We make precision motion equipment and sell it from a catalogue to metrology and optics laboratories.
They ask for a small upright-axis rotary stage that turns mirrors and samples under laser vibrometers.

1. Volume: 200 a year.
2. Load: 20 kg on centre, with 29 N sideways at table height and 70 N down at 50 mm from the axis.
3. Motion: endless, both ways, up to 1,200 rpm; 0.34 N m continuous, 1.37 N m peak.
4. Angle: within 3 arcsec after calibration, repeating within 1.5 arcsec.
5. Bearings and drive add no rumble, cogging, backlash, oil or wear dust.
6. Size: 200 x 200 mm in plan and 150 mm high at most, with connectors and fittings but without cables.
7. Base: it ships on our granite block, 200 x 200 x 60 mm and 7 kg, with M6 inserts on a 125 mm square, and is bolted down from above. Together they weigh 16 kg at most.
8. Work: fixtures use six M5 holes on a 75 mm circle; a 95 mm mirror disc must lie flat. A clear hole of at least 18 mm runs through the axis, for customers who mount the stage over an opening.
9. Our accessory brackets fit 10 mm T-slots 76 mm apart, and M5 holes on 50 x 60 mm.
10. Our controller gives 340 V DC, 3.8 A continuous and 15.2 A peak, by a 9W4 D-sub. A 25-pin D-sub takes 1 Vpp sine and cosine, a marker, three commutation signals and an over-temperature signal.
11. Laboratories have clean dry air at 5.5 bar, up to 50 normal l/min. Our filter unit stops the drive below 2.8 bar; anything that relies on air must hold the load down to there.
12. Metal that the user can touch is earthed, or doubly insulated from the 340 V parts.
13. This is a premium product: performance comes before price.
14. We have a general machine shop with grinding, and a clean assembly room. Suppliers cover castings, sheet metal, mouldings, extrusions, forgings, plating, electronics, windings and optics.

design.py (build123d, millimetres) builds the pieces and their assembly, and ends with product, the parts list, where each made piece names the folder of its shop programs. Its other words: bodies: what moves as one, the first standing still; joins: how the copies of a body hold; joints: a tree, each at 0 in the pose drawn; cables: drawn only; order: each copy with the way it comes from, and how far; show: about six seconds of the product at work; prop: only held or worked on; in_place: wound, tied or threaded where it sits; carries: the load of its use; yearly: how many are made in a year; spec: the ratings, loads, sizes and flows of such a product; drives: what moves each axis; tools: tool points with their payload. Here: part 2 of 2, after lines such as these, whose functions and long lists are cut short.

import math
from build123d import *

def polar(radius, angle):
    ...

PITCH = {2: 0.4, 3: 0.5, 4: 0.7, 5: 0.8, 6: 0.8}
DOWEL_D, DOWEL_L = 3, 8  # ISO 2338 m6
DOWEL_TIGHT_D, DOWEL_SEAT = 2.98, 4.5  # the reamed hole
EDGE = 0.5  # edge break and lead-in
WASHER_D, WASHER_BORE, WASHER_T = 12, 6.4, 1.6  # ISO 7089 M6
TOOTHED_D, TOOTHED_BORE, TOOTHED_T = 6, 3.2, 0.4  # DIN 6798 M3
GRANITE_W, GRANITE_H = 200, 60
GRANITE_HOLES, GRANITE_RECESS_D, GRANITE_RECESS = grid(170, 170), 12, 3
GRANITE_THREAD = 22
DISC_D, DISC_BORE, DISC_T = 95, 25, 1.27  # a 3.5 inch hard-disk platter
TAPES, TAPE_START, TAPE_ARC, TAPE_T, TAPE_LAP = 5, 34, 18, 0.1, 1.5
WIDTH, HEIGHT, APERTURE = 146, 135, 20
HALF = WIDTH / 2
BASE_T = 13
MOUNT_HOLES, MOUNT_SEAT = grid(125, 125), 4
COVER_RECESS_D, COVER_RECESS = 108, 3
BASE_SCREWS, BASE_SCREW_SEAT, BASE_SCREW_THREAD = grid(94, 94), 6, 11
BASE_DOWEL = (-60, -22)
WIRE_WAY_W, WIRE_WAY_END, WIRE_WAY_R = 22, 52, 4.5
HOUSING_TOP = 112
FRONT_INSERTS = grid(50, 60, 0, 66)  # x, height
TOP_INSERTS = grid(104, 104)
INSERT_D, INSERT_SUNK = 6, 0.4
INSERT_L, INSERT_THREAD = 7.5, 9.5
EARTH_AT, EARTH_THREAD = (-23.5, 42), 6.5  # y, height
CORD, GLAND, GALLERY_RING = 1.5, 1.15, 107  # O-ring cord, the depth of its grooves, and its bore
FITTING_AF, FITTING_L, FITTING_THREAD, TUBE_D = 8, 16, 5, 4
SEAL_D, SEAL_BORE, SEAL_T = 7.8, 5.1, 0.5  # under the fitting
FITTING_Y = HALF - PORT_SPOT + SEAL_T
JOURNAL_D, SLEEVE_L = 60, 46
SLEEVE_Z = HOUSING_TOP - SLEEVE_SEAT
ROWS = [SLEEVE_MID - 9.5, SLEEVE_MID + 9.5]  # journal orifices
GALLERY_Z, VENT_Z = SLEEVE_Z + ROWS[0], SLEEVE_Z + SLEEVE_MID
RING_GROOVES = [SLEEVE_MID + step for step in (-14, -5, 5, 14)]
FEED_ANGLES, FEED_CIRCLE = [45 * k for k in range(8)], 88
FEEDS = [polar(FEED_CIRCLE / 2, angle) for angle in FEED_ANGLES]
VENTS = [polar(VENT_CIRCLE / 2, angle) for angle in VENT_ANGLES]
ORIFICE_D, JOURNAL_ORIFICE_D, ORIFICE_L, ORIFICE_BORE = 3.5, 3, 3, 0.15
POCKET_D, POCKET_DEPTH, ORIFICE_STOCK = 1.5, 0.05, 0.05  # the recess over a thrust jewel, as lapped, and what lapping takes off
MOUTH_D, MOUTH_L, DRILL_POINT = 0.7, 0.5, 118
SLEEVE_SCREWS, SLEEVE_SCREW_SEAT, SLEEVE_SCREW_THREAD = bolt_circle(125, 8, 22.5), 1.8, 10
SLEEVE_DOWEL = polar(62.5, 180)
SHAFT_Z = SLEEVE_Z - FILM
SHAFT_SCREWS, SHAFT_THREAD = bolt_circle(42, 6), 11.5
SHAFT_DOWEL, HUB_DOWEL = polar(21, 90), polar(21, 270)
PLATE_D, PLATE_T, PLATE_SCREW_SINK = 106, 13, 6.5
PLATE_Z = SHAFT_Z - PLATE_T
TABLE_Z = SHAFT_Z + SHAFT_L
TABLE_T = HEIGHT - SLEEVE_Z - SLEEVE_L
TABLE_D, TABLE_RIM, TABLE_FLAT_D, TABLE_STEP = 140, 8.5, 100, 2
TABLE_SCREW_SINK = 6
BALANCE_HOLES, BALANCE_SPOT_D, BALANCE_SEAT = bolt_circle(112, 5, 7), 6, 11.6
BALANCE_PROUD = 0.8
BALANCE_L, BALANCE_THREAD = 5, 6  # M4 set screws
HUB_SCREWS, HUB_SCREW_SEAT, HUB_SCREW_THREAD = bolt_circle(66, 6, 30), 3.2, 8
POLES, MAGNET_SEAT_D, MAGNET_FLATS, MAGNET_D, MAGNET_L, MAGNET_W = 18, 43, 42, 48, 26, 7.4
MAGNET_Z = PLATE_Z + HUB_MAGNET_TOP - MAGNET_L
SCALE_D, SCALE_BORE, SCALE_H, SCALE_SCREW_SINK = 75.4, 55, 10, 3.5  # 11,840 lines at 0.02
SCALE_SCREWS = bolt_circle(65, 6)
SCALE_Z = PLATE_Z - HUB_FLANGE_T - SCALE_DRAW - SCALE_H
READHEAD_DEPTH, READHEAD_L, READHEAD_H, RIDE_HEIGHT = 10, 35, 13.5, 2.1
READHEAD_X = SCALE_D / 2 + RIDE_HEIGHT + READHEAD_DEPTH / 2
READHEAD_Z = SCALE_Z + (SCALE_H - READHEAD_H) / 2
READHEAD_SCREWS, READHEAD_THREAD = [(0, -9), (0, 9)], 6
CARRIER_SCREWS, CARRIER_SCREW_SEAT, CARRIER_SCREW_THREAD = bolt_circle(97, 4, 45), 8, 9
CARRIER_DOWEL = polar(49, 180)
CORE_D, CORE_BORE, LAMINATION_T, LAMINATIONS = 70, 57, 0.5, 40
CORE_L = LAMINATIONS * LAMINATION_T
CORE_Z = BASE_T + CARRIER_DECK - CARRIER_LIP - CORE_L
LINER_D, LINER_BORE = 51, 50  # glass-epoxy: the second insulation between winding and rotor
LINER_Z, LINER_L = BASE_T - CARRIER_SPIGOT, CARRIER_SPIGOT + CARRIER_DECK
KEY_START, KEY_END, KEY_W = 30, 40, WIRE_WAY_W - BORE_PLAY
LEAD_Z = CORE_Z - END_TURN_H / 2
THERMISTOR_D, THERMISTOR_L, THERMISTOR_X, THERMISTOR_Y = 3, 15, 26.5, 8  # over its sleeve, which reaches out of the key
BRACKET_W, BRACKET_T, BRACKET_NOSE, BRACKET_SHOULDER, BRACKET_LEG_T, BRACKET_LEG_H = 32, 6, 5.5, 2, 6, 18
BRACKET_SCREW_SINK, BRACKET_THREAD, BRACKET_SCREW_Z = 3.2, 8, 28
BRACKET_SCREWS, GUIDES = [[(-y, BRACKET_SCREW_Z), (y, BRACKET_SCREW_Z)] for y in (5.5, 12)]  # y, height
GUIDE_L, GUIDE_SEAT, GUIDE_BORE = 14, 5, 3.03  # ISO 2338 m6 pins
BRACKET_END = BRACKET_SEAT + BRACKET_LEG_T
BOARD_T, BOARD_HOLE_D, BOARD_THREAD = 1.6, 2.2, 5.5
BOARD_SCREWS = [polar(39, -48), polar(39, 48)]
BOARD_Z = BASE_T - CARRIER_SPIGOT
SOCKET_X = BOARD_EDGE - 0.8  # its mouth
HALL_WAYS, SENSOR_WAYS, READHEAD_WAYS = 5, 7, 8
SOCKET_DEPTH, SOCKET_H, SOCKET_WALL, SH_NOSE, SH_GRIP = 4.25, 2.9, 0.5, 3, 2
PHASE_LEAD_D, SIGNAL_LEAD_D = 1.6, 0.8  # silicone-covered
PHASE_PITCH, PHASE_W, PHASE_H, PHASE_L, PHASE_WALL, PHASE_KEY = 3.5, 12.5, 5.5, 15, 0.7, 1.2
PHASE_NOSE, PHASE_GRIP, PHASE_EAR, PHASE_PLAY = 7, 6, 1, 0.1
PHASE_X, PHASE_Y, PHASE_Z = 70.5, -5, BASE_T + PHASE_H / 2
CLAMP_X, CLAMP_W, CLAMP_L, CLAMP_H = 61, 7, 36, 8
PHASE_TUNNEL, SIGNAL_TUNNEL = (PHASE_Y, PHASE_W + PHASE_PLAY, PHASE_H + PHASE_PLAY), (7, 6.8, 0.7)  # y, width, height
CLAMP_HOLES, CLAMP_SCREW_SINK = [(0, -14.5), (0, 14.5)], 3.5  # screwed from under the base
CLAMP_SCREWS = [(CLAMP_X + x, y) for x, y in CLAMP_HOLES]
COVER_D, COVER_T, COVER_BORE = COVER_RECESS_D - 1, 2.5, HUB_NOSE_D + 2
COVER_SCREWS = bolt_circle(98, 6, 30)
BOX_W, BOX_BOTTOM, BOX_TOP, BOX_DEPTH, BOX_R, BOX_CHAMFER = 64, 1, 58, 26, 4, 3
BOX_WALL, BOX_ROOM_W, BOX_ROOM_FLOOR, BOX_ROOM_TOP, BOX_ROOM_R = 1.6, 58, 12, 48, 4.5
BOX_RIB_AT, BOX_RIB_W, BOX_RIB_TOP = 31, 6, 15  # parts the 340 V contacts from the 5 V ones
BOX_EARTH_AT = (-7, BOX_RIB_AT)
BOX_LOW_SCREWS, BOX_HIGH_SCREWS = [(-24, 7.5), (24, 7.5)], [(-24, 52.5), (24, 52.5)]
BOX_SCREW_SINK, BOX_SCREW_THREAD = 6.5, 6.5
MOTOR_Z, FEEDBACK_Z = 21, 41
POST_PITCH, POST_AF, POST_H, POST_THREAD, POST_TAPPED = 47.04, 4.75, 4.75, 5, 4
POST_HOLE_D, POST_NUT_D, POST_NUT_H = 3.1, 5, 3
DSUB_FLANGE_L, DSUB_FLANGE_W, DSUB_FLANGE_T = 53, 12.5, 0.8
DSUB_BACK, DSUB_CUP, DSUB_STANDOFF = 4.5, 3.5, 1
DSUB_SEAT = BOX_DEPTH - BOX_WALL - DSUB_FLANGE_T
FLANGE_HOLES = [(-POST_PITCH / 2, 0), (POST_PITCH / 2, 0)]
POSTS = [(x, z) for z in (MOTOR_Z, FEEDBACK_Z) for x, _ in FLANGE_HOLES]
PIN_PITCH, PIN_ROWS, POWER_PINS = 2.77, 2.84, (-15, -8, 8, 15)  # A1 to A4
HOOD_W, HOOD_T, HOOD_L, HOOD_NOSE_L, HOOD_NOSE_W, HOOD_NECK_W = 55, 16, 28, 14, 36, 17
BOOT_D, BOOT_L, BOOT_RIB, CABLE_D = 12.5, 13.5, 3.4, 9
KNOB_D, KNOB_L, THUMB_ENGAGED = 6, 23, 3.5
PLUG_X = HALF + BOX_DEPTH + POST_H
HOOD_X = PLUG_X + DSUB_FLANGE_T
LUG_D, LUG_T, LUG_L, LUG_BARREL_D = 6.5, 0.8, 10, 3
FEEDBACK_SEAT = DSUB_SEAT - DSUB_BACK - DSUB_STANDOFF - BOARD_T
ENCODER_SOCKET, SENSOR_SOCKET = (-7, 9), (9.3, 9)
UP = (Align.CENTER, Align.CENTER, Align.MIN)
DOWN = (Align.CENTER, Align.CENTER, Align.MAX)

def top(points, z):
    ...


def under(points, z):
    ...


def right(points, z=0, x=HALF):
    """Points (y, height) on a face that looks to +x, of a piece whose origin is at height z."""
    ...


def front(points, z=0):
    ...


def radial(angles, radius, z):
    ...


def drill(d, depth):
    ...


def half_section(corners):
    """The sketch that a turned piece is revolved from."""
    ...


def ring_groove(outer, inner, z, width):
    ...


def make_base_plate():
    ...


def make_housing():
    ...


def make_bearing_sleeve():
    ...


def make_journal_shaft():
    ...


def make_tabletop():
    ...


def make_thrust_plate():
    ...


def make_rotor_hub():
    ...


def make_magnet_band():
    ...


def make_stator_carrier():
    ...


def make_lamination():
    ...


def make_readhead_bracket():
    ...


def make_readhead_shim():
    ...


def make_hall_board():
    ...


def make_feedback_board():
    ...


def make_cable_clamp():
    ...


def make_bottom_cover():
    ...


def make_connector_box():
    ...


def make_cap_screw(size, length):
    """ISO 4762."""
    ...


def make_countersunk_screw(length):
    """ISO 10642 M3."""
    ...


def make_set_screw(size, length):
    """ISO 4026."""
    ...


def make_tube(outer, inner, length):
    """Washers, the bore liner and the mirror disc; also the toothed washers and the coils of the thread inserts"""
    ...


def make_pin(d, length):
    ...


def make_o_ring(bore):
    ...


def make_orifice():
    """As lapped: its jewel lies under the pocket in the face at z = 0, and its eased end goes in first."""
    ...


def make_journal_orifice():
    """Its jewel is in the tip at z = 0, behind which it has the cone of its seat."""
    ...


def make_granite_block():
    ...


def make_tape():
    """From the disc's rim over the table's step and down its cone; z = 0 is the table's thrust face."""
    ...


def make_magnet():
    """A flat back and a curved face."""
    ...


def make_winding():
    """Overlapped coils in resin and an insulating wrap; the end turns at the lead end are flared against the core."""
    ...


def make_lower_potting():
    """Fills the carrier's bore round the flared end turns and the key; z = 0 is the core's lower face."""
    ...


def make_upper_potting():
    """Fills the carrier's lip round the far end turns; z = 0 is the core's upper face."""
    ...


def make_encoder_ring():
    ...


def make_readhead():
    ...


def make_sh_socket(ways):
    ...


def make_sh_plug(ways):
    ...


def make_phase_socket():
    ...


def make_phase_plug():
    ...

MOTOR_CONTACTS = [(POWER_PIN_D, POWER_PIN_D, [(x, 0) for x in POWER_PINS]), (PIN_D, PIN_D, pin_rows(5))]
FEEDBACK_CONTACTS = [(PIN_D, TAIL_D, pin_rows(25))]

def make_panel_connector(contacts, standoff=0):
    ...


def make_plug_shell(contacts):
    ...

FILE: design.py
def make_plug_hood():
    nose_end = HOOD_L + HOOD_NOSE_L
    half = [(HOOD_W / 2, 0), (HOOD_W / 2, HOOD_L), (HOOD_NOSE_W / 2, HOOD_L), (HOOD_NECK_W / 2, nose_end)]
    with BuildPart() as hood:
        with BuildSketch(Plane.XZ):
            Polygon(*half, *[(-x, z) for x, z in half[::-1]], align=None)
        extrude(amount=HOOD_T / 2, both=True)
        fillet(hood.edges().filter_by(Axis.Z), 2)
        with BuildSketch(Plane.XZ.offset(HOOD_T / 2), Plane.XZ.offset(0.8 - HOOD_T / 2)):  # finger grips
            with Locations((0, HOOD_L + 2)):
                RectangleRounded(20, 14, 5)
        extrude(amount=-0.8, mode=Mode.SUBTRACT)
        with Locations((0, 0, nose_end)):
            Cone(BOOT_D / 2, BOOT_D / 2 - 1, BOOT_L, align=UP)
        for k in range(3):
            ring_groove(BOOT_D + 1, CABLE_D + EDGE, nose_end + BOOT_RIB * (k + 1), 1.2)
        with Locations(top(FLANGE_HOLES, HOOD_L)):
            drill(POST_HOLE_D, HOOD_L)
    return hood.part


def make_jack_post():
    with BuildPart() as post:
        with BuildSketch():
            RegularPolygon(POST_AF / 2, 6, major_radius=False, rotation=30)
        extrude(amount=POST_H)
        Cylinder(1.5, POST_THREAD, align=DOWN)
        with Locations((0, 0, POST_H)):
            drill(3, POST_TAPPED)
    return post.part


THUMB_L = HOOD_L + DSUB_FLANGE_T + THUMB_ENGAGED


def make_thumbscrew():
    with BuildPart() as screw:
        revolve(half_section([(0, -THUMB_L), (3, -THUMB_L, 0.3), (3, 0), (KNOB_D, 0), (KNOB_D, KNOB_L, EDGE), (0, KNOB_L)]), Axis.Z)
        with Locations((0, 0, KNOB_L)):
            Box(KNOB_D, 0.8, 1.2, align=DOWN, mode=Mode.SUBTRACT)
    return screw.part


def make_air_fitting():
    with BuildPart() as fitting:
        with BuildSketch():
            RegularPolygon(FITTING_AF / 2, 6, major_radius=False)
        extrude(amount=FITTING_L / 3)
        Cylinder(FITTING_AF / 2 - 0.1, FITTING_L, align=UP)
        Cylinder(2.5, FITTING_THREAD, align=DOWN)
        with Locations((0, 0, FITTING_L)):
            drill(TUBE_D, FITTING_L - 3)
            drill(2.5, FITTING_L + FITTING_THREAD)
    return fitting.part


def make_earth_lug():
    with BuildPart() as lug:
        with BuildSketch():
            Circle(LUG_D / 2)
            Rectangle(LUG_BARREL_D, LUG_L, align=(Align.CENTER, Align.MAX))
            Circle(1.6, mode=Mode.SUBTRACT)
        extrude(amount=LUG_T)
        with BuildSketch(Plane.XZ.offset(LUG_L)):
            with Locations((0, LUG_BARREL_D / 2 + 0.1)):
                Circle(LUG_BARREL_D / 2 - 0.1)
        extrude(amount=-LUG_L / 2)
    return lug.part


if __name__ == "__main__":
    stage = Pos(Z=GRANITE_H)

    def level(z):
        return stage * Pos(Z=z)

    def side(x, z=0):
        return stage * right([(0, z)], x=x)[0]

    screw = {(size, length): make_cap_screw(size, length)
             for size, length in ((2, 6), (3, 6), (3, 8), (3, 10), (3, 12), (3, 16), (3, 25), (4, 10), (4, 12), (5, 16), (5, 20), (6, 16))}
    countersunk_screw = make_countersunk_screw(8)
    washer, tape = make_tube(WASHER_D, WASHER_BORE, WASHER_T), make_tape()
    dowel, guide_pin = make_pin(DOWEL_D, DOWEL_L), make_pin(DOWEL_D, GUIDE_L)
    insert = make_tube(INSERT_D, 5, INSERT_L)
    orifice, journal_orifice, gallery_ring = make_orifice(), make_journal_orifice(), make_o_ring(GALLERY_RING)
    lamination, magnet = make_lamination(), make_magnet()
    balancing_screw = make_set_screw(4, BALANCE_L)
    jack_post, thumbscrew, hood = make_jack_post(), make_thumbscrew(), make_plug_hood()
    seated = Pos(Z=-DOWEL_SEAT)
    board = level(BOARD_Z) * Rot(X=180)
    bracket = level(READHEAD_Z) * Pos(X=READHEAD_X)
    port = stage * radial([90], FITTING_Y, GALLERY_Z)[0]
    hall_mouth, phase_mouth = board * Pos(SOCKET_X, 0, BOARD_T + SOCKET_H / 2), stage * Pos(PHASE_X, PHASE_Y, PHASE_Z)
    encoder_mouth, sensor_mouth = [level(FEEDBACK_Z + z) * Pos(HALF + FEEDBACK_SEAT - SOCKET_DEPTH, y) * Rot(Z=180) for y, z in (ENCODER_SOCKET, SENSOR_SOCKET)]
    readhead_plug = make_sh_plug(READHEAD_WAYS)
    earth_lug, toothed_washer = make_earth_lug(), make_tube(TOOTHED_D, TOOTHED_BORE, TOOTHED_T)
    earth_points = [stage * right([EARTH_AT])[0], side(HALF) * under([BOX_EARTH_AT], BOX_RIB_TOP)[0] * Rot(Z=90)]

    assembly = Compound(children=[
        Location() * make_granite_block(),  # Granite block-1
        stage * make_base_plate(),  # Base plate-1
        level(BASE_T) * make_housing(),  # Housing-1
        *[stage * p * washer for p in top(MOUNT_HOLES, MOUNT_SEAT)],  # Washer M6
        *[stage * p * screw[6, 16] for p in top(MOUNT_HOLES, MOUNT_SEAT + WASHER_T) + top(GRANITE_HOLES[3:], -GRANITE_RECESS)],  # Screw M6x16
        *[stage * p * Pos(Z=-INSERT_SUNK - INSERT_L) * insert for p in front(FRONT_INSERTS) + top(TOP_INSERTS, HOUSING_TOP)],  # Thread insert
        *[stage * p * screw[5, 16] for p in under(BASE_SCREWS, BASE_SCREW_SEAT)],  # Base screw
        *[stage * p * seated * dowel for p in top([BASE_DOWEL, CARRIER_DOWEL], BASE_T) + top([SLEEVE_DOWEL], HOUSING_TOP)],  # Dowel
        level(COVER_RECESS - COVER_T) * make_bottom_cover(),  # Bottom cover-1
        *[stage * p * countersunk_screw for p in under(COVER_SCREWS, COVER_RECESS - COVER_T)],  # Cover screw

        level(SLEEVE_Z) * make_bearing_sleeve(),  # Bearing sleeve-1
        *[stage * p * screw[4, 10] for p in top(SLEEVE_SCREWS, HOUSING_TOP + SLEEVE_SCREW_SEAT)],  # Sleeve screw
        *[level(SLEEVE_Z + z) * gallery_ring for z in RING_GROOVES],  # Gallery O-ring
        *[level(SLEEVE_Z) * p * orifice for p in top(FEEDS, SLEEVE_L) + under(FEEDS, 0)],  # Orifice
        *[level(SLEEVE_Z) * p * journal_orifice for z in ROWS for p in radial(FEED_ANGLES, JOURNAL_D / 2 + MOUTH_L, z)],  # Journal orifice
        port * Pos(Z=-SEAL_T) * make_tube(SEAL_D, SEAL_BORE, SEAL_T),  # Sealing washer-1
        port * make_air_fitting(),  # Air fitting-1

        level(SHAFT_Z) * make_journal_shaft(),  # Journal shaft-1
        level(TABLE_Z) * make_tabletop(),  # Tabletop-1
        level(PLATE_Z) * make_thrust_plate(),  # Thrust plate-1
        level(PLATE_Z) * make_rotor_hub(),  # Rotor hub-1
        *[stage * p * seated * dowel for p in top([SHAFT_DOWEL], TABLE_Z) + under([SHAFT_DOWEL], SHAFT_Z) + top([HUB_DOWEL], PLATE_Z)],  # Dowel
        *[stage * p * screw[5, 20] for p in top(SHAFT_SCREWS, TABLE_Z + TABLE_T - TABLE_SCREW_SINK)],  # Table screw
        *[stage * p * screw[5, 16] for p in under(SHAFT_SCREWS, PLATE_Z + PLATE_SCREW_SINK)],  # Plate screw
        *[stage * p * screw[3, 10] for p in under(HUB_SCREWS, PLATE_Z - HUB_SCREW_SEAT)],  # Hub screw
        *[stage * p * balancing_screw for p in top(BALANCE_HOLES, TABLE_Z + BALANCE_SEAT + BALANCE_PROUD)],  # Balancing screw
        *[level(MAGNET_Z) * Rot(Z=360 * k / POLES) * magnet for k in range(POLES)],  # Magnet
        level(MAGNET_Z) * make_magnet_band(),  # Magnet band-1
        level(SCALE_Z) * make_encoder_ring(),  # Encoder ring-1
        *[stage * p * screw[3, 12] for p in under(SCALE_SCREWS, SCALE_Z + SCALE_SCREW_SINK)],  # Ring screw
        level(TABLE_Z + TABLE_T) * make_tube(DISC_D, DISC_BORE, DISC_T),  # Mirror disc-1
        *[level(TABLE_Z) * Rot(Z=TAPE_START + 360 * k / TAPES) * tape for k in range(TAPES)],  # Tape

        level(BASE_T) * make_stator_carrier(),  # Stator carrier-1
        *[stage * p * screw[4, 12] for p in under(CARRIER_SCREWS, CARRIER_SCREW_SEAT)],  # Carrier screw
        *[level(CORE_Z + CORE_L - k * LAMINATION_T) * lamination for k in range(1, LAMINATIONS + 1)],  # Lamination
        level(CORE_Z) * make_winding(),  # Winding-1
        level(LINER_Z) * make_tube(LINER_D, LINER_BORE, LINER_L),  # Bore liner-1
        level(CORE_Z) * make_lower_potting(),  # Lower potting-1
        level(CORE_Z + CORE_L) * make_upper_potting(),  # Upper potting-1
        side(THERMISTOR_X, LEAD_Z) * Pos(X=THERMISTOR_Y) * make_pin(THERMISTOR_D, THERMISTOR_L),  # Thermistor-1
        bracket * make_readhead_bracket(),  # Readhead bracket-1
        bracket * make_readhead(),  # Readhead-1
        *[p * readhead_plug for p in (bracket * Pos(READHEAD_DEPTH / 2, 0, READHEAD_H / 2), encoder_mouth)],  # Readhead plug
        *[bracket * p * screw[3, 8] for p in under(READHEAD_SCREWS, BRACKET_SCREW_SINK - BRACKET_T)],  # Readhead screw
        *[stage * p * guide_pin for p in right(GUIDES, x=HALF - GUIDE_SEAT)],  # Guide pin
        side(HALF, BRACKET_SCREW_Z) * make_readhead_shim(),  # Readhead shim-1
        *[stage * p * screw[3, 10] for p in right(BRACKET_SCREWS, x=READHEAD_X + BRACKET_END - BRACKET_SCREW_SINK)],  # Bracket screw
        board * make_hall_board(),  # Hall board-1
        hall_mouth * make_sh_socket(HALL_WAYS),  # Hall socket-1
        hall_mouth * make_sh_plug(HALL_WAYS),  # Hall plug-1
        *[board * p * screw[2, 6] for p in top(BOARD_SCREWS, BOARD_T)],  # Board screw
        phase_mouth * make_phase_socket(),  # Phase socket-1
        phase_mouth * make_phase_plug(),  # Phase plug-1
        level(BASE_T) * Pos(X=CLAMP_X) * make_cable_clamp(),  # Cable clamp-1
        *[stage * p * screw[3, 16] for p in under(CLAMP_SCREWS, CLAMP_SCREW_SINK)],  # Clamp screw

        *[p * earth_lug for p in earth_points],  # Earth lug
        *[p * Pos(Z=LUG_T) * toothed_washer for p in earth_points],  # Toothed washer
        *[p * Pos(Z=LUG_T + TOOTHED_T) * screw[3, 6] for p in earth_points],  # Earth screw
        side(HALF) * make_connector_box(),  # Connector box-1
        *[side(HALF) * p * screw[3, 25] for p in top(BOX_LOW_SCREWS + BOX_HIGH_SCREWS, BOX_DEPTH - BOX_SCREW_SINK)],  # Box screw
        side(HALF + DSUB_SEAT, MOTOR_Z) * make_panel_connector(MOTOR_CONTACTS),  # Motor connector-1
        side(HALF + DSUB_SEAT, FEEDBACK_Z) * make_panel_connector(FEEDBACK_CONTACTS, DSUB_STANDOFF),  # Feedback connector-1
        side(HALF + FEEDBACK_SEAT, FEEDBACK_Z) * make_feedback_board(),  # Feedback board-1
        encoder_mouth * make_sh_socket(READHEAD_WAYS),  # Encoder socket-1
        sensor_mouth * make_sh_socket(SENSOR_WAYS),  # Sensor socket-1
        sensor_mouth * make_sh_plug(SENSOR_WAYS),  # Sensor plug-1
        *[side(HALF) * p * jack_post for p in top(POSTS, BOX_DEPTH)],  # Jack post
        side(PLUG_X, MOTOR_Z) * make_plug_shell(MOTOR_CONTACTS),  # Motor plug-1
        side(PLUG_X, FEEDBACK_Z) * make_plug_shell(FEEDBACK_CONTACTS),  # Feedback plug-1
        *[side(HOOD_X, z) * hood for z in (MOTOR_Z, FEEDBACK_Z)],  # Plug hood
        *[side(HOOD_X) * p * thumbscrew for p in top(POSTS, HOOD_L)],  # Thumbscrew
    ])


# ---- The product
def copies(name, last, first=1):
    return [f"{name}-{k}" for k in range(first, last + 1)]


def put(names, way, travel):
    return {"put": [names] if isinstance(names, str) else names, "from": list(way), "travel": travel}


def thread(d, pitch, start, end, male=False):
    return {"male": male, "d": d, "pitch": pitch, "from": list(start), "to": list(end)}


def made(folder, material="aluminium 6061-T6", finish="black anodised", **more):
    return {"folder": folder, "material": material, "finish": finish, **more}


def wire(d, finish, *points):
    """A cable on the fixed part through points (x, y, height), each with its direction."""
    return {"d": d, "finish": finish, "through": [["frame", [x, y, GRANITE_H + z], list(way)] for (x, y, z), way in points]}


def phase_leads(colour, place, pin):
    """Winding to phase socket; and phase plug to its sleeved solder cup, with a loop of slack along the box's floor."""
    y, x = PHASE_Y + place * PHASE_PITCH, PHASE_X + PHASE_GRIP + POWER_BEND + (1 + place) * (PHASE_LEAD_D + LEAD_GAP)
    low, high = LOOP_FLOOR, LOOP_FLOOR + 2 * POWER_BEND
    return [wire(PHASE_LEAD_D, colour + " rubber", ((KEY_END, y, LEAD_Z), EAST), ((PHASE_X - PHASE_L, y, PHASE_Z), EAST)),
            wire(PHASE_LEAD_D, colour + " rubber", ((PHASE_X + PHASE_GRIP, y, PHASE_Z), EAST), ((x, y - x + PHASE_X + PHASE_GRIP, low), SOUTH),
                 ((x, -LOOP_TURN, low), SOUTH), ((x, -LOOP_TURN - POWER_BEND, low + POWER_BEND), ABOVE), ((x, -LOOP_TURN, high), NORTH),
                 *[((x, pin - 2 * POWER_BEND, high), NORTH)] * (pin > 0), ((CUP_X, pin, MOTOR_Z), (3, 1, -2)))]


def sensor_lead(colour, start, place):
    """From the Hall plug or the thermistor through the clamp, and up the box's side wall to the sensor plug; place counts from the middle lead."""
    shift = place * (SIGNAL_LEAD_D + LEAD_GAP)
    y, z, x = SIGNAL_TUNNEL[0] + shift, BASE_T + SIGNAL_TUNNEL[2] / 2, SENSOR_LOOP_X - shift
    end_y, end_z = SENSOR_SOCKET[0] - place, FEEDBACK_Z + SENSOR_SOCKET[1]
    side, high = LOOP_TURN + FOLD_R, BOX_ROOM_TOP - FOLD_R / 2
    return wire(SIGNAL_LEAD_D, colour + " rubber", (start, EAST), ((WIRE_WAY_END - 2, y, LOOP_FLOOR), EAST),
                *[((at, y, z), EAST) for at in (CLAMP_X - CLAMP_W / 2, x - FOLD_R)], ((x, y + FOLD_R, z + EDGE), NORTH),
                ((x, LOOP_TURN, z + EDGE), NORTH), ((x, side, z + EDGE + FOLD_R), ABOVE), ((x, side, high - FOLD_R), ABOVE),
                ((x, LOOP_TURN, high), SOUTH), ((x, end_y + GRIP_X - x + 1, end_z - 1.7), (0, -3, 1)), ((GRIP_X, end_y, end_z), EAST))


def readhead_lead(colour, lane):
    """From the readhead's plug to the feedback board's, with its slack folded over the bracket."""
    x, z = FOLD_X - lane, READHEAD_Z + READHEAD_H / 2
    return wire(SIGNAL_LEAD_D, colour + " rubber", ((READHEAD_X + READHEAD_DEPTH / 2 + SH_GRIP, lane, z), EAST),
                ((x, FOLD_Y, z + FOLD_R), NORTH), ((x, FOLD_Y + FOLD_R, z), BELOW), ((x, FOLD_Y, z - FOLD_R), SOUTH),
                ((x, 2 * FOLD_R - FOLD_Y, z - FOLD_R), SOUTH), ((FOLD_X + 2 * FOLD_R, -FOLD_Y - lane, z - FOLD_R), EAST),
                ((GRIP_X, ENCODER_SOCKET[0] - lane, FEEDBACK_Z + ENCODER_SOCKET[1]), EAST))


ABOVE, BELOW, EAST, WEST, NORTH, SOUTH = (0, 0, 1), (0, 0, -1), (1, 0, 0), (-1, 0, 0), (0, 1, 0), (0, -1, 0)
LOOP_TURN, LOOP_FLOOR, POWER_BEND, SENSOR_LOOP_X, EARTH_LOOP_X = 21, 14.5, 5.3, 77, 83.5
FOLD_X, FOLD_Y, FOLD_R, LEAD_GAP = 60, 12, 4, 0.1
CUP_X, GRIP_X = HALF + DSUB_SEAT - DSUB_BACK - DSUB_CUP, HALF + FEEDBACK_SEAT - SOCKET_DEPTH - SH_GRIP
EARTH_CUP, FITTING_MOUTH = (CUP_X, POWER_PINS[3], MOTOR_Z), FITTING_Y + FITTING_L
BOOT_X = HOOD_X + HOOD_L + HOOD_NOSE_L + BOOT_L
FLANGE_NUTS = [thread(3, 0.5, (x, y, DSUB_FLANGE_T), (x, y, -POST_NUT_H)) for x, y in FLANGE_HOLES]
STEEL = {"finish": "stainless steel"}
POTTING = {"bought": "alumina-filled epoxy potting resin, 1.4 W/mK, 155 C", "finish": "black plastic", "material": "epoxy"}
FKM = {"finish": "black rubber", "material": "rubber FKM"}

product = {
    "name": "Direct-drive air-bearing rotary stage",
    "yearly": 200,
    "pieces": {
        "Base plate": made("base_plate"),
        "Housing": made("housing"),
        "Bearing sleeve": made("bearing_sleeve"),
        "Journal shaft": made("journal_shaft"),
        "Tabletop": made("tabletop"),
        "Thrust plate": made("thrust_plate"),
        "Rotor hub": made("rotor_hub", "steel C45", "nickel"),
        "Magnet band": made("magnet_band", "stainless steel 304", "stainless steel"),
        "Stator carrier": made("stator_carrier", finish="aluminium"),
        "Lamination": made("lamination", "electrical steel M400-50A", "steel"),
        "Readhead bracket": made("readhead_bracket"),
        "Readhead shim": made("readhead_shim", "stainless steel 304", "stainless steel"),
        "Feedback board": made("feedback_board", "FR4", "green plastic"),
        "Hall board": made("hall_board", "FR4", "green plastic"),
        "Cable clamp": made("cable_clamp", "acetal (POM)", "white plastic"),
        "Bottom cover": made("bottom_cover", "aluminium 5052-H32"),
        "Connector box": made("connector_box"),
        "Granite block": {"bought": "lapped granite base 200 x 200 x 60 with M6 inserts", "finish": "#3c4040 paint", "material": "granite", "grams": 6950,
                          "threads": [thread(6, 1, (x, y, GRANITE_H - sunk), (x, y, GRANITE_H - GRANITE_THREAD))
                                      for holes, sunk in ((MOUNT_HOLES, 0), (GRANITE_HOLES, GRANITE_RECESS)) for x, y in holes]},
        # The disc is the work, and the tape the user's means of holding it
        "Mirror disc": {"bought": "hard-disk platter 95 x 25 x 1.27", "finish": "chrome", "material": "aluminium", "grams": 23, "prop": True},
        "Tape": {"bought": "clear adhesive tape 19 mm", "finish": "clear", "material": "PET", "grams": 0.05, "prop": True},
        "Winding": {"bought": "slotless motor stator winding in 1.4 W/mK resin, 3 phases, 18 poles, 340 V, 2.7 A, 5.6 ohm",
                    "finish": "copper", "material": "copper", "grams": 110},
        "Bore liner": {"bought": f"glass-epoxy tube G11 {LINER_D} x {LINER_BORE} x {LINER_L}", "finish": "#b0a860 plastic", "material": "FR4", "grams": 4.8},
        "Lower potting": {**POTTING, "grams": 11},
        "Upper potting": {**POTTING, "grams": 4},
        "Magnet": {"bought": f"motor rotor flat-backed arc magnet NdFeB N42SH {MAGNET_W} x 2.9 x {MAGNET_L}", "finish": "nickel", "material": "NdFeB", "grams": 4},
        "Thermistor": {"bought": "PTC thermistor, trips at 100 C, in a closed double sleeve for 4 kV", "finish": "blue plastic", "grams": 0.2},
        "Encoder ring": {"bought": "optical encoder ring 75 mm, 11840 lines, taper mount", "material": "stainless steel 303", "grams": 150, **STEEL},
        "Readhead": {"bought": "optical encoder readhead 1 Vpp, 5 V 250 mA, with 8-way socket", "finish": "dark grey paint", "grams": 12,
                     "threads": [thread(3, 0.5, (x, y, 0), (x, y, READHEAD_THREAD)) for x, y in READHEAD_SCREWS]},
        "Hall socket": {"bought": "JST SH socket SM05B-SRSS-TB", "finish": "white plastic", "grams": 0.2},
        "Hall plug": {"bought": "JST SH plug SHR-05V-S-B", "finish": "white plastic", "grams": 0.1},
        "Readhead plug": {"bought": "JST SH plug SHR-08V-S-B", "finish": "white plastic", "grams": 0.15},
        "Encoder socket": {"bought": "JST SH socket BM08B-SRSS-TB", "finish": "white plastic", "grams": 0.25},
        "Sensor socket": {"bought": "JST SH socket BM07B-SRSS-TB", "finish": "white plastic", "grams": 0.25},
        "Sensor plug": {"bought": "JST SH plug SHR-07V-S-B", "finish": "white plastic", "grams": 0.15},
        "Phase socket": {"bought": "keyed 3-way power socket with panel ears, 3.5 pitch, crimped, 400 V 14 A", "finish": "black plastic", "material": "PA6 V0", "grams": 1.5},
        "Phase plug": {"bought": "keyed 3-way latching power plug, 3.5 pitch, crimped, 400 V 14 A", "finish": "black plastic", "material": "PA6 V0", "grams": 1.2},
        "Motor connector": {"bought": "D-sub 9W4 panel connector, 20 A contacts, with M3 rivet nuts", "finish": "nickel", "grams": 18, "threads": FLANGE_NUTS},
        "Feedback connector": {"bought": "D-sub 25-pin upright board connector, with M3 rivet nuts", "finish": "nickel", "grams": 11, "threads": FLANGE_NUTS},
        "Motor plug": {"bought": "D-sub 9W4 cable plug", "finish": "nickel", "grams": 16},
        "Feedback plug": {"bought": "D-sub 25-pin cable plug", "finish": "nickel", "grams": 10},
        "Plug hood": {"bought": "D-sub hood, shell B, with strain relief", "finish": "black plastic", "grams": 35},
        "Jack post": {"bought": "D-sub jack post M3", "finish": "nickel", "material": "brass", "grams": 0.9,
                      "threads": [thread(3, 0.5, (0, 0, 0), (0, 0, -POST_THREAD), True), thread(3, 0.5, (0, 0, POST_H), (0, 0, POST_H - POST_TAPPED))]},
        "Thumbscrew": {"bought": "D-sub thumbscrew M3", "finish": "black plastic", "material": "steel", "grams": 3,
                       "threads": [thread(3, 0.5, (0, 0, 5 - THUMB_L), (0, 0, -THUMB_L), True)]},
        "Earth lug": {"bought": "ring terminal M3, 1 mm2", "finish": "tin", "material": "copper", "grams": 0.5},
        "Air fitting": {"bought": "push-in fitting M5 for 4 mm tube, 10 bar", "finish": "nickel", "material": "brass", "grams": 4,
                        "threads": [thread(5, 0.8, (0, 0, 0), (0, 0, -FITTING_THREAD), True)]},
        "Sealing washer": {"bought": "nylon sealing washer for M5 fittings", "finish": "white plastic", "material": "PA6", "grams": 0.02},
        "Orifice": {"bought": f"jewel orifice {ORIFICE_BORE}, recessed {POCKET_DEPTH + ORIFICE_STOCK} in a brass setting {ORIFICE_D} x {ORIFICE_L + ORIFICE_STOCK}",
                    "finish": "brass", "material": "brass", "grams": 0.19},
        "Journal orifice": {"bought": f"jewel orifice {ORIFICE_BORE} in a cone-nosed brass setting {JOURNAL_ORIFICE_D}", "finish": "brass", "material": "brass", "grams": 0.15},
        "Thread insert": {"bought": "wire thread insert M5 x 7.5", "material": "stainless steel 304", "grams": 0.6, **STEEL,
                          "threads": [thread(INSERT_D, PITCH[INSERT_D], (0, 0, INSERT_L), (0, 0, 0), True), thread(5, 0.8, (0, 0, INSERT_L), (0, 0, 0))]},
        "Gallery O-ring": {"bought": f"ORING {GALLERY_RING}x{CORD}", **FKM},
        "Dowel": {"bought": f"ISO2338 {DOWEL_D}x{DOWEL_L}"},
        "Guide pin": {"bought": f"ISO2338 {DOWEL_D}x{GUIDE_L}"},
        "Balancing screw": {"bought": f"ISO4026 M4x{BALANCE_L}", **STEEL},
        "Washer M6": {"bought": "ISO7089 M6", **STEEL},
        "Toothed washer": {"bought": "toothed lock washer DIN 6798 M3", "grams": 0.05, **STEEL},
        "Cover screw": {"bought": "ISO10642 M3x8", **STEEL},
        **{name: {"bought": "ISO4762 " + size, **STEEL} for name, size in {
            "Screw M6x16": "M6x16", "Base screw": "M5x16", "Sleeve screw": "M4x10", "Table screw": "M5x20", "Plate screw": "M5x16",
            "Hub screw": "M3x10", "Ring screw": "M3x12", "Carrier screw": "M4x12", "Readhead screw": "M3x8", "Board screw": "M2x6",
            "Bracket screw": "M3x10", "Clamp screw": "M3x16", "Earth screw": "M3x6", "Box screw": "M3x25"}.items()},
    },
    "bodies": {
        "frame": ["Granite block-1"],
        "table": ["Tabletop-1", "Journal shaft-1", "Thrust plate-1", "Rotor hub-1", "Magnet band-1", "Encoder ring-1", "Mirror disc-1",
                  *copies("Dowel", 6, 4), *copies("Table screw", 6), *copies("Plate screw", 6), *copies("Hub screw", 6),
                  *copies("Ring screw", 6), *copies("Balancing screw", 5), *copies("Magnet", POLES), *copies("Tape", TAPES)],
    },

    "joins": [
        *[[f"Dowel-{k + 1}", seat, "press"] for k, seat in enumerate(
            ["Base plate-1", "Base plate-1", "Housing-1", "Journal shaft-1", "Journal shaft-1", "Rotor hub-1"])],
        *[[name, "Housing-1", "press"] for name in copies("Guide pin", 2)],
        *[[name, "Bearing sleeve-1", "press"] for name in copies("Orifice", 2 * len(FEEDS)) + copies("Journal orifice", 2 * len(FEEDS))],
        *[[name, "Rotor hub-1", "glue"] for name in copies("Magnet", POLES)],
        *[[name, "Magnet band-1", "glue"] for name in copies("Magnet", POLES)],
        # The stator is potted in its carrier under vacuum, and the same filled resin makes its glue lines: 79 W warm the thermistor by about 65 K
        *[[name, held, "glue"] for name in ("Lower potting-1", "Upper potting-1") for held in ("Stator carrier-1", "Winding-1")],
        ["Bore liner-1", "Winding-1", "glue"],
        *[[name, held, "glue"] for name in copies("Lamination", LAMINATIONS) for held in ("Stator carrier-1", "Winding-1")],
        *[[f"Lamination-{k + 1}", f"Lamination-{k}", "glue"] for k in range(1, LAMINATIONS)],
        ["Thermistor-1", "Winding-1", "glue"],
        ["Hall socket-1", "Hall board-1", "solder"],
        *[[name, "Feedback board-1", "solder"] for name in ("Feedback connector-1", "Encoder socket-1", "Sensor socket-1")],
        ["Phase plug-1", "Phase socket-1", "snap"],
        # These plugs hold by their friction locks and pull out by hand
        ["Hall plug-1", "Hall socket-1", "press"],
        ["Readhead plug-1", "Readhead-1", "press"],
        ["Readhead plug-2", "Encoder socket-1", "press"],
        ["Sensor plug-1", "Sensor socket-1", "press"],
        *[[name, held, "glue"] for name in copies("Tape", TAPES) for held in ("Mirror disc-1", "Tabletop-1")],
    ],
    "joints": [{"name": "theta", "type": "hinge", "on": "frame", "moves": "table", "at": [0, 0, GRANITE_H + VENT_Z], "axis": [0, 0, 1]}],
    "drives": [{"joint": "theta", "by": ["Winding-1", "Magnet-1"], "rated": 0.34, "peak": 1.37, "speed": 7200, "brake": False}],
    "tools": [{"on": "Tabletop-1", "at": [0, 0, GRANITE_H + HEIGHT], "payload_kg": 20}],
    "carries": [{"on": ["Tabletop-1"], "newtons": 196}],
    # Motor rail: the outside amplifier, 340 V DC bus, 3.8 A continuous and 15.2 A peak. Motor cable, 9W4 contacts A1 to A3 (20 A),
    #   three 0.5 mm2 leads by the phase plug (14 A; the peak is 10.7 A rms) to the winding. The fuse and the trips for current and speed are the amplifier's.
    # Earth: A4, with a lead each to the lugs on housing and box. Base plate, carrier and cover are bolted on with bare faces.
    #   The rotor touches nothing, so it has no earth. It is doubly insulated: by the winding's own resin, and by 0.5 of liner and 1 of potting.
    # 5 V rail: the outside controller, 300 mA, on feedback pins 3 and 16, common on 20 and 21, all by way of the feedback board.
    #   Readhead, 250 mA: eight leads to the encoder socket; 5 V, common, sine 17 and 18, cosine 14 and 15, marker 7 and 6, to the encoder input.
    #   Hall board, 50 mA: five leads to the sensor socket; 5 V, common, and A, B, C on 10, 5, 11, to the commutation inputs.
    #   Thermistor: two leads to the sensor socket; 2 and common, to the over-temperature input with its 1 k pull-up.
    #   Potting parts the Hall board from the winding, and its sleeve the thermistor.
    # Air: 551 kPa, 28 standard l/min. The pressure switch at the outside filter unit opens the controller's stop circuit below 276 kPa.
    "cables": [
        *[lead for colour, place, pin in zip(("black", "red", "white"), (1, 0, -1), POWER_PINS) for lead in phase_leads(colour, place, pin)],
        wire(PHASE_LEAD_D, "green rubber", ((HALF + LUG_BARREL_D / 2, EARTH_AT[0], EARTH_AT[1] - LUG_L), BELOW), ((79.5, EARTH_AT[0], 27), EAST),
             ((84.5, EARTH_AT[0], 32), ABOVE), ((EARTH_LOOP_X, -18, 37.5), NORTH), ((EARTH_LOOP_X, LOOP_TURN, 37.5), NORTH),
             ((EARTH_LOOP_X, LOOP_TURN + POWER_BEND, 32), BELOW), ((EARTH_LOOP_X, LOOP_TURN + POWER_BEND, MOTOR_Z + POWER_BEND), BELOW),
             ((EARTH_LOOP_X, LOOP_TURN, MOTOR_Z), SOUTH), (EARTH_CUP, (4, -1, 0))),
        wire(PHASE_LEAD_D, "green rubber", ((HALF + BOX_RIB_TOP - LUG_BARREL_D / 2, BOX_EARTH_AT[0] + LUG_L, BOX_RIB_AT), NORTH),
             ((EARTH_LOOP_X, 13, 26), (0, 1, -2)), (EARTH_CUP, (4, 0, -1))),
        *[sensor_lead(colour, (SOCKET_X + SH_GRIP, lane, BOARD_Z - BOARD_T - SOCKET_H / 2), lane - 1)
          for colour, lane in zip(("orange", "black", "white", "red", "yellow"), range(-2, 3))],
        *[sensor_lead("blue", (THERMISTOR_X + THERMISTOR_L, THERMISTOR_Y + shift, LEAD_Z), place) for shift, place in ((-0.45, 2), (0.45, 3))],
        *[readhead_lead(colour, 3.5 - k) for k, colour in enumerate(("red", "blue", "brown", "yellow", "green", "grey", "orange", "white"))],
        wire(CABLE_D, "black rubber", ((BOOT_X, 0, FEEDBACK_Z), EAST), ((219, -14, 18), (4, -2, -2)), ((275, -62, -14), (4, -4, -2))),
        wire(CABLE_D, "black rubber", ((BOOT_X, 0, MOTOR_Z), EAST), ((229, -22, -4), (4, -2, -2)), ((274, -60, -27), (4, -4, -2))),
        wire(TUBE_D, "clear", ((0, FITTING_MOUTH, GALLERY_Z), NORTH), ((14, 106, 70), (2, 0, -3)), ((62, 92, 9), (3, -2, -1)),
             ((94, 50, 2.5), (1, -2, 0)), ((122, 12, -2), (4, -3, -2)), ((180, -4, -22), (4, -1, -2)), ((275, -48, -54), (4, -3, -1))),
    ],
    "order": [
        {"group": "bearing", "steps": [
            {"put": ["Bearing sleeve-1"]},
            # The orifices are pressed home before the last lapping; then the sleeve is flushed and each one's flow is checked
            put(copies("Orifice", 8), ABOVE, 6),
            put(copies("Orifice", 16, 9), BELOW, 6),
            *[put([f"Journal orifice-{1 + k}", f"Journal orifice-{9 + k}"], (*polar(1, angle), 0), 28) for k, angle in enumerate(FEED_ANGLES)],
            *[put(name, BELOW, SLEEVE_L) for name in copies("Gallery O-ring", 4)[::-1]]]},
        {"group": "spindle", "steps": [
            {"put": ["Journal shaft-1"]},
            put("Dowel-4", ABOVE, 10), put("Dowel-5", BELOW, 10),
            put("Tabletop-1", ABOVE, 10), put(copies("Table screw", 6), ABOVE, 30)]},
        {"group": "rotor", "steps": [
            {"put": ["Rotor hub-1"]},
            put("Dowel-6", ABOVE, 10),
            *[put(copies("Magnet", POLES)[pole::2], BELOW, 40) for pole in (0, 1)],  # north poles, then south poles
            put("Magnet band-1", BELOW, 40)]},
        {"group": "readhead", "steps": [
            {"put": ["Readhead bracket-1"]},
            put("Readhead-1", ABOVE, 10), put(copies("Readhead screw", 2), BELOW, 25), put("Readhead plug-1", EAST, 35)]},
        {"group": "winding", "steps": [{"put": ["Winding-1"]}, put("Bore liner-1", BELOW, 40), put("Thermistor-1", EAST, 18)]},
        {"group": "board", "steps": [{"put": ["Hall board-1"]}, put("Hall socket-1", BELOW, 6), put("Hall plug-1", EAST, 8)]},
        {"group": "stator", "steps": [
            {"put": ["Stator carrier-1"]},
            *[put(name, BELOW, 30) for name in copies("Lamination", LAMINATIONS)],
            put("@winding", BELOW, 40),
            *[{"put": [name], "in_place": "poured"} for name in ("Lower potting-1", "Upper potting-1")],
            put("@board", BELOW, 10), put(copies("Board screw", 2), BELOW, 10)]},
        {"group": "base", "steps": [
            {"put": ["Base plate-1"]},
            put(copies("Dowel", 2), ABOVE, 10),
            put("@stator", ABOVE, 15), put(copies("Carrier screw", 4), BELOW, 22),
            put("Phase socket-1", ABOVE, 45), put("Cable clamp-1", ABOVE, 45), put(copies("Clamp screw", 2), BELOW, 22)]},
        {"group": "feedback", "steps": [
            {"put": ["Feedback board-1"]},
            put(["Encoder socket-1", "Sensor socket-1"], WEST, 6), put("Feedback connector-1", EAST, 6)]},
        # The motor connector comes as a tested harness, with the phase plug and both earth lugs on its leads
        {"group": "box", "steps": [
            {"put": ["Connector box-1"]},
            put("Motor connector-1", WEST, 32), put("@feedback", WEST, 32), put(copies("Jack post", 4), EAST, 12),
            put("Earth lug-2", WEST, 16), put("Toothed washer-2", WEST, 16), put("Earth screw-2", WEST, 20)]},
        {"group": "plugged box", "steps": [{"put": ["@box"]}, put(["Readhead plug-2", "Sensor plug-1"], WEST, 16)]},
        *[{"group": name, "steps": [{"put": [shell]}, put(hood, EAST, 10)]}
          for name, shell, hood in (("motor cable", "Motor plug-1", "Plug hood-1"), ("feedback cable", "Feedback plug-1", "Plug hood-2"))],
        {"group": "stage", "steps": [
            {"put": ["Housing-1"]},
            put(copies("Thread insert", 4), SOUTH, 12), put(copies("Thread insert", 8, 5), ABOVE, 12),
            put("Sealing washer-1", NORTH, 6), put("Air fitting-1", NORTH, 10), put("Dowel-3", ABOVE, 10), put(copies("Guide pin", 2), EAST, 10),
            put("@bearing", ABOVE, SLEEVE_L), put(copies("Sleeve screw", 8), ABOVE, 18),
            # The air is on from here
            put("@spindle", ABOVE, 70),
            put("Thrust plate-1", BELOW, 65), put(copies("Plate screw", 6), BELOW, 75),
            put("@rotor", BELOW, 55), put(copies("Hub screw", 6), BELOW, 70),
            # With a gauge through the readhead's window, the ring's screws draw it true within 0.003; the controller's table maps the rest
            put("Encoder ring-1", BELOW, 55), put(copies("Ring screw", 6), BELOW, 60),
            put("@base", BELOW, 60), put(copies("Base screw", 4), BELOW, 25),
            put("Bottom cover-1", BELOW, 6), put(copies("Cover screw", 6), BELOW, 12),
            put("@readhead", EAST, 40), put(copies("Bracket screw", 2), EAST, 14), put("Readhead shim-1", NORTH, 40),
            # The box is held before the housing while its earth lug and the three plugs go on
            put("Earth lug-1", EAST, 6), put("Toothed washer-1", EAST, 6), put("Earth screw-1", EAST, 10),
            put("Phase plug-1", EAST, 12), put("@plugged box", EAST, 14), put(copies("Box screw", 4), EAST, 50),
            put(copies("Balancing screw", 5), ABOVE, 12)]},
        {"put": ["Granite block-1"]},
        put("@stage", ABOVE, 20),
        # Four M6 screws hold the stage; the fifth is a spare, parked in a corner of the block
        put(copies("Washer M6", 4), ABOVE, HEIGHT), put(copies("Screw M6x16", 5), ABOVE, HEIGHT + 20),
        put("@motor cable", EAST, 20), put("@feedback cable", EAST, 20), put(copies("Thumbscrew", 4), EAST, 60),
        put("Mirror disc-1", ABOVE, 10), put(copies("Tape", TAPES), ABOVE, 15),
    ],
    "show": [*[{"move": {"theta": angle}, "seconds": 0.8} for angle in (90, 180, 0)],
             {"move": {"theta": 720}, "seconds": 3.6, "steady": True}],
    "spec": {
        "grams": 13800,  # the stage's 6.7 kg, with an estimated 7.1 kg of granite, cable plugs and disc
        "size": [None, GRANITE_W, GRANITE_H + HEIGHT + DISC_T],
        "volts": 340, "watts": 122,  # 43 W at the table and 79 W in the hot winding
        # The supply, from the fitting to the back of the farthest orifice; the exhaust, from the upper inner relief to the rear port
        "flows": [{"of": "air", "bar": 5.5, "bore": 2, "in": [0, FITTING_MOUTH - 1, GRANITE_H + GALLERY_Z],
                   "out": [*FEEDS[6], GRANITE_H + SLEEVE_Z + SLEEVE_L - ORIFICE_L - 1]},
                  {"of": "air", "bar": 0.1, "bore": 2, "in": [*VENTS[0], GRANITE_H + SLEEVE_Z + SLEEVE_L - 2], "out": [0, HALF - 1, GRANITE_H + VENT_Z]}],
        "mates": [["Tabletop-1", "PCD 75"], ["Base plate-1", "holes 125"]],
        "loads": [{"on": "Tabletop-1", "newtons": 29, "way": [1, 0, 0], "at": [0, 0, GRANITE_H + HEIGHT]},
                  {"on": "Tabletop-1", "newtons": 70, "way": [0, 0, -1], "at": [TABLE_FLAT_D / 2, 0, GRANITE_H + HEIGHT]},
                  {"joint": "theta", "newton_metres": 1.37}, {"in": "Housing-1", "bar": 5.5}],
    },
}
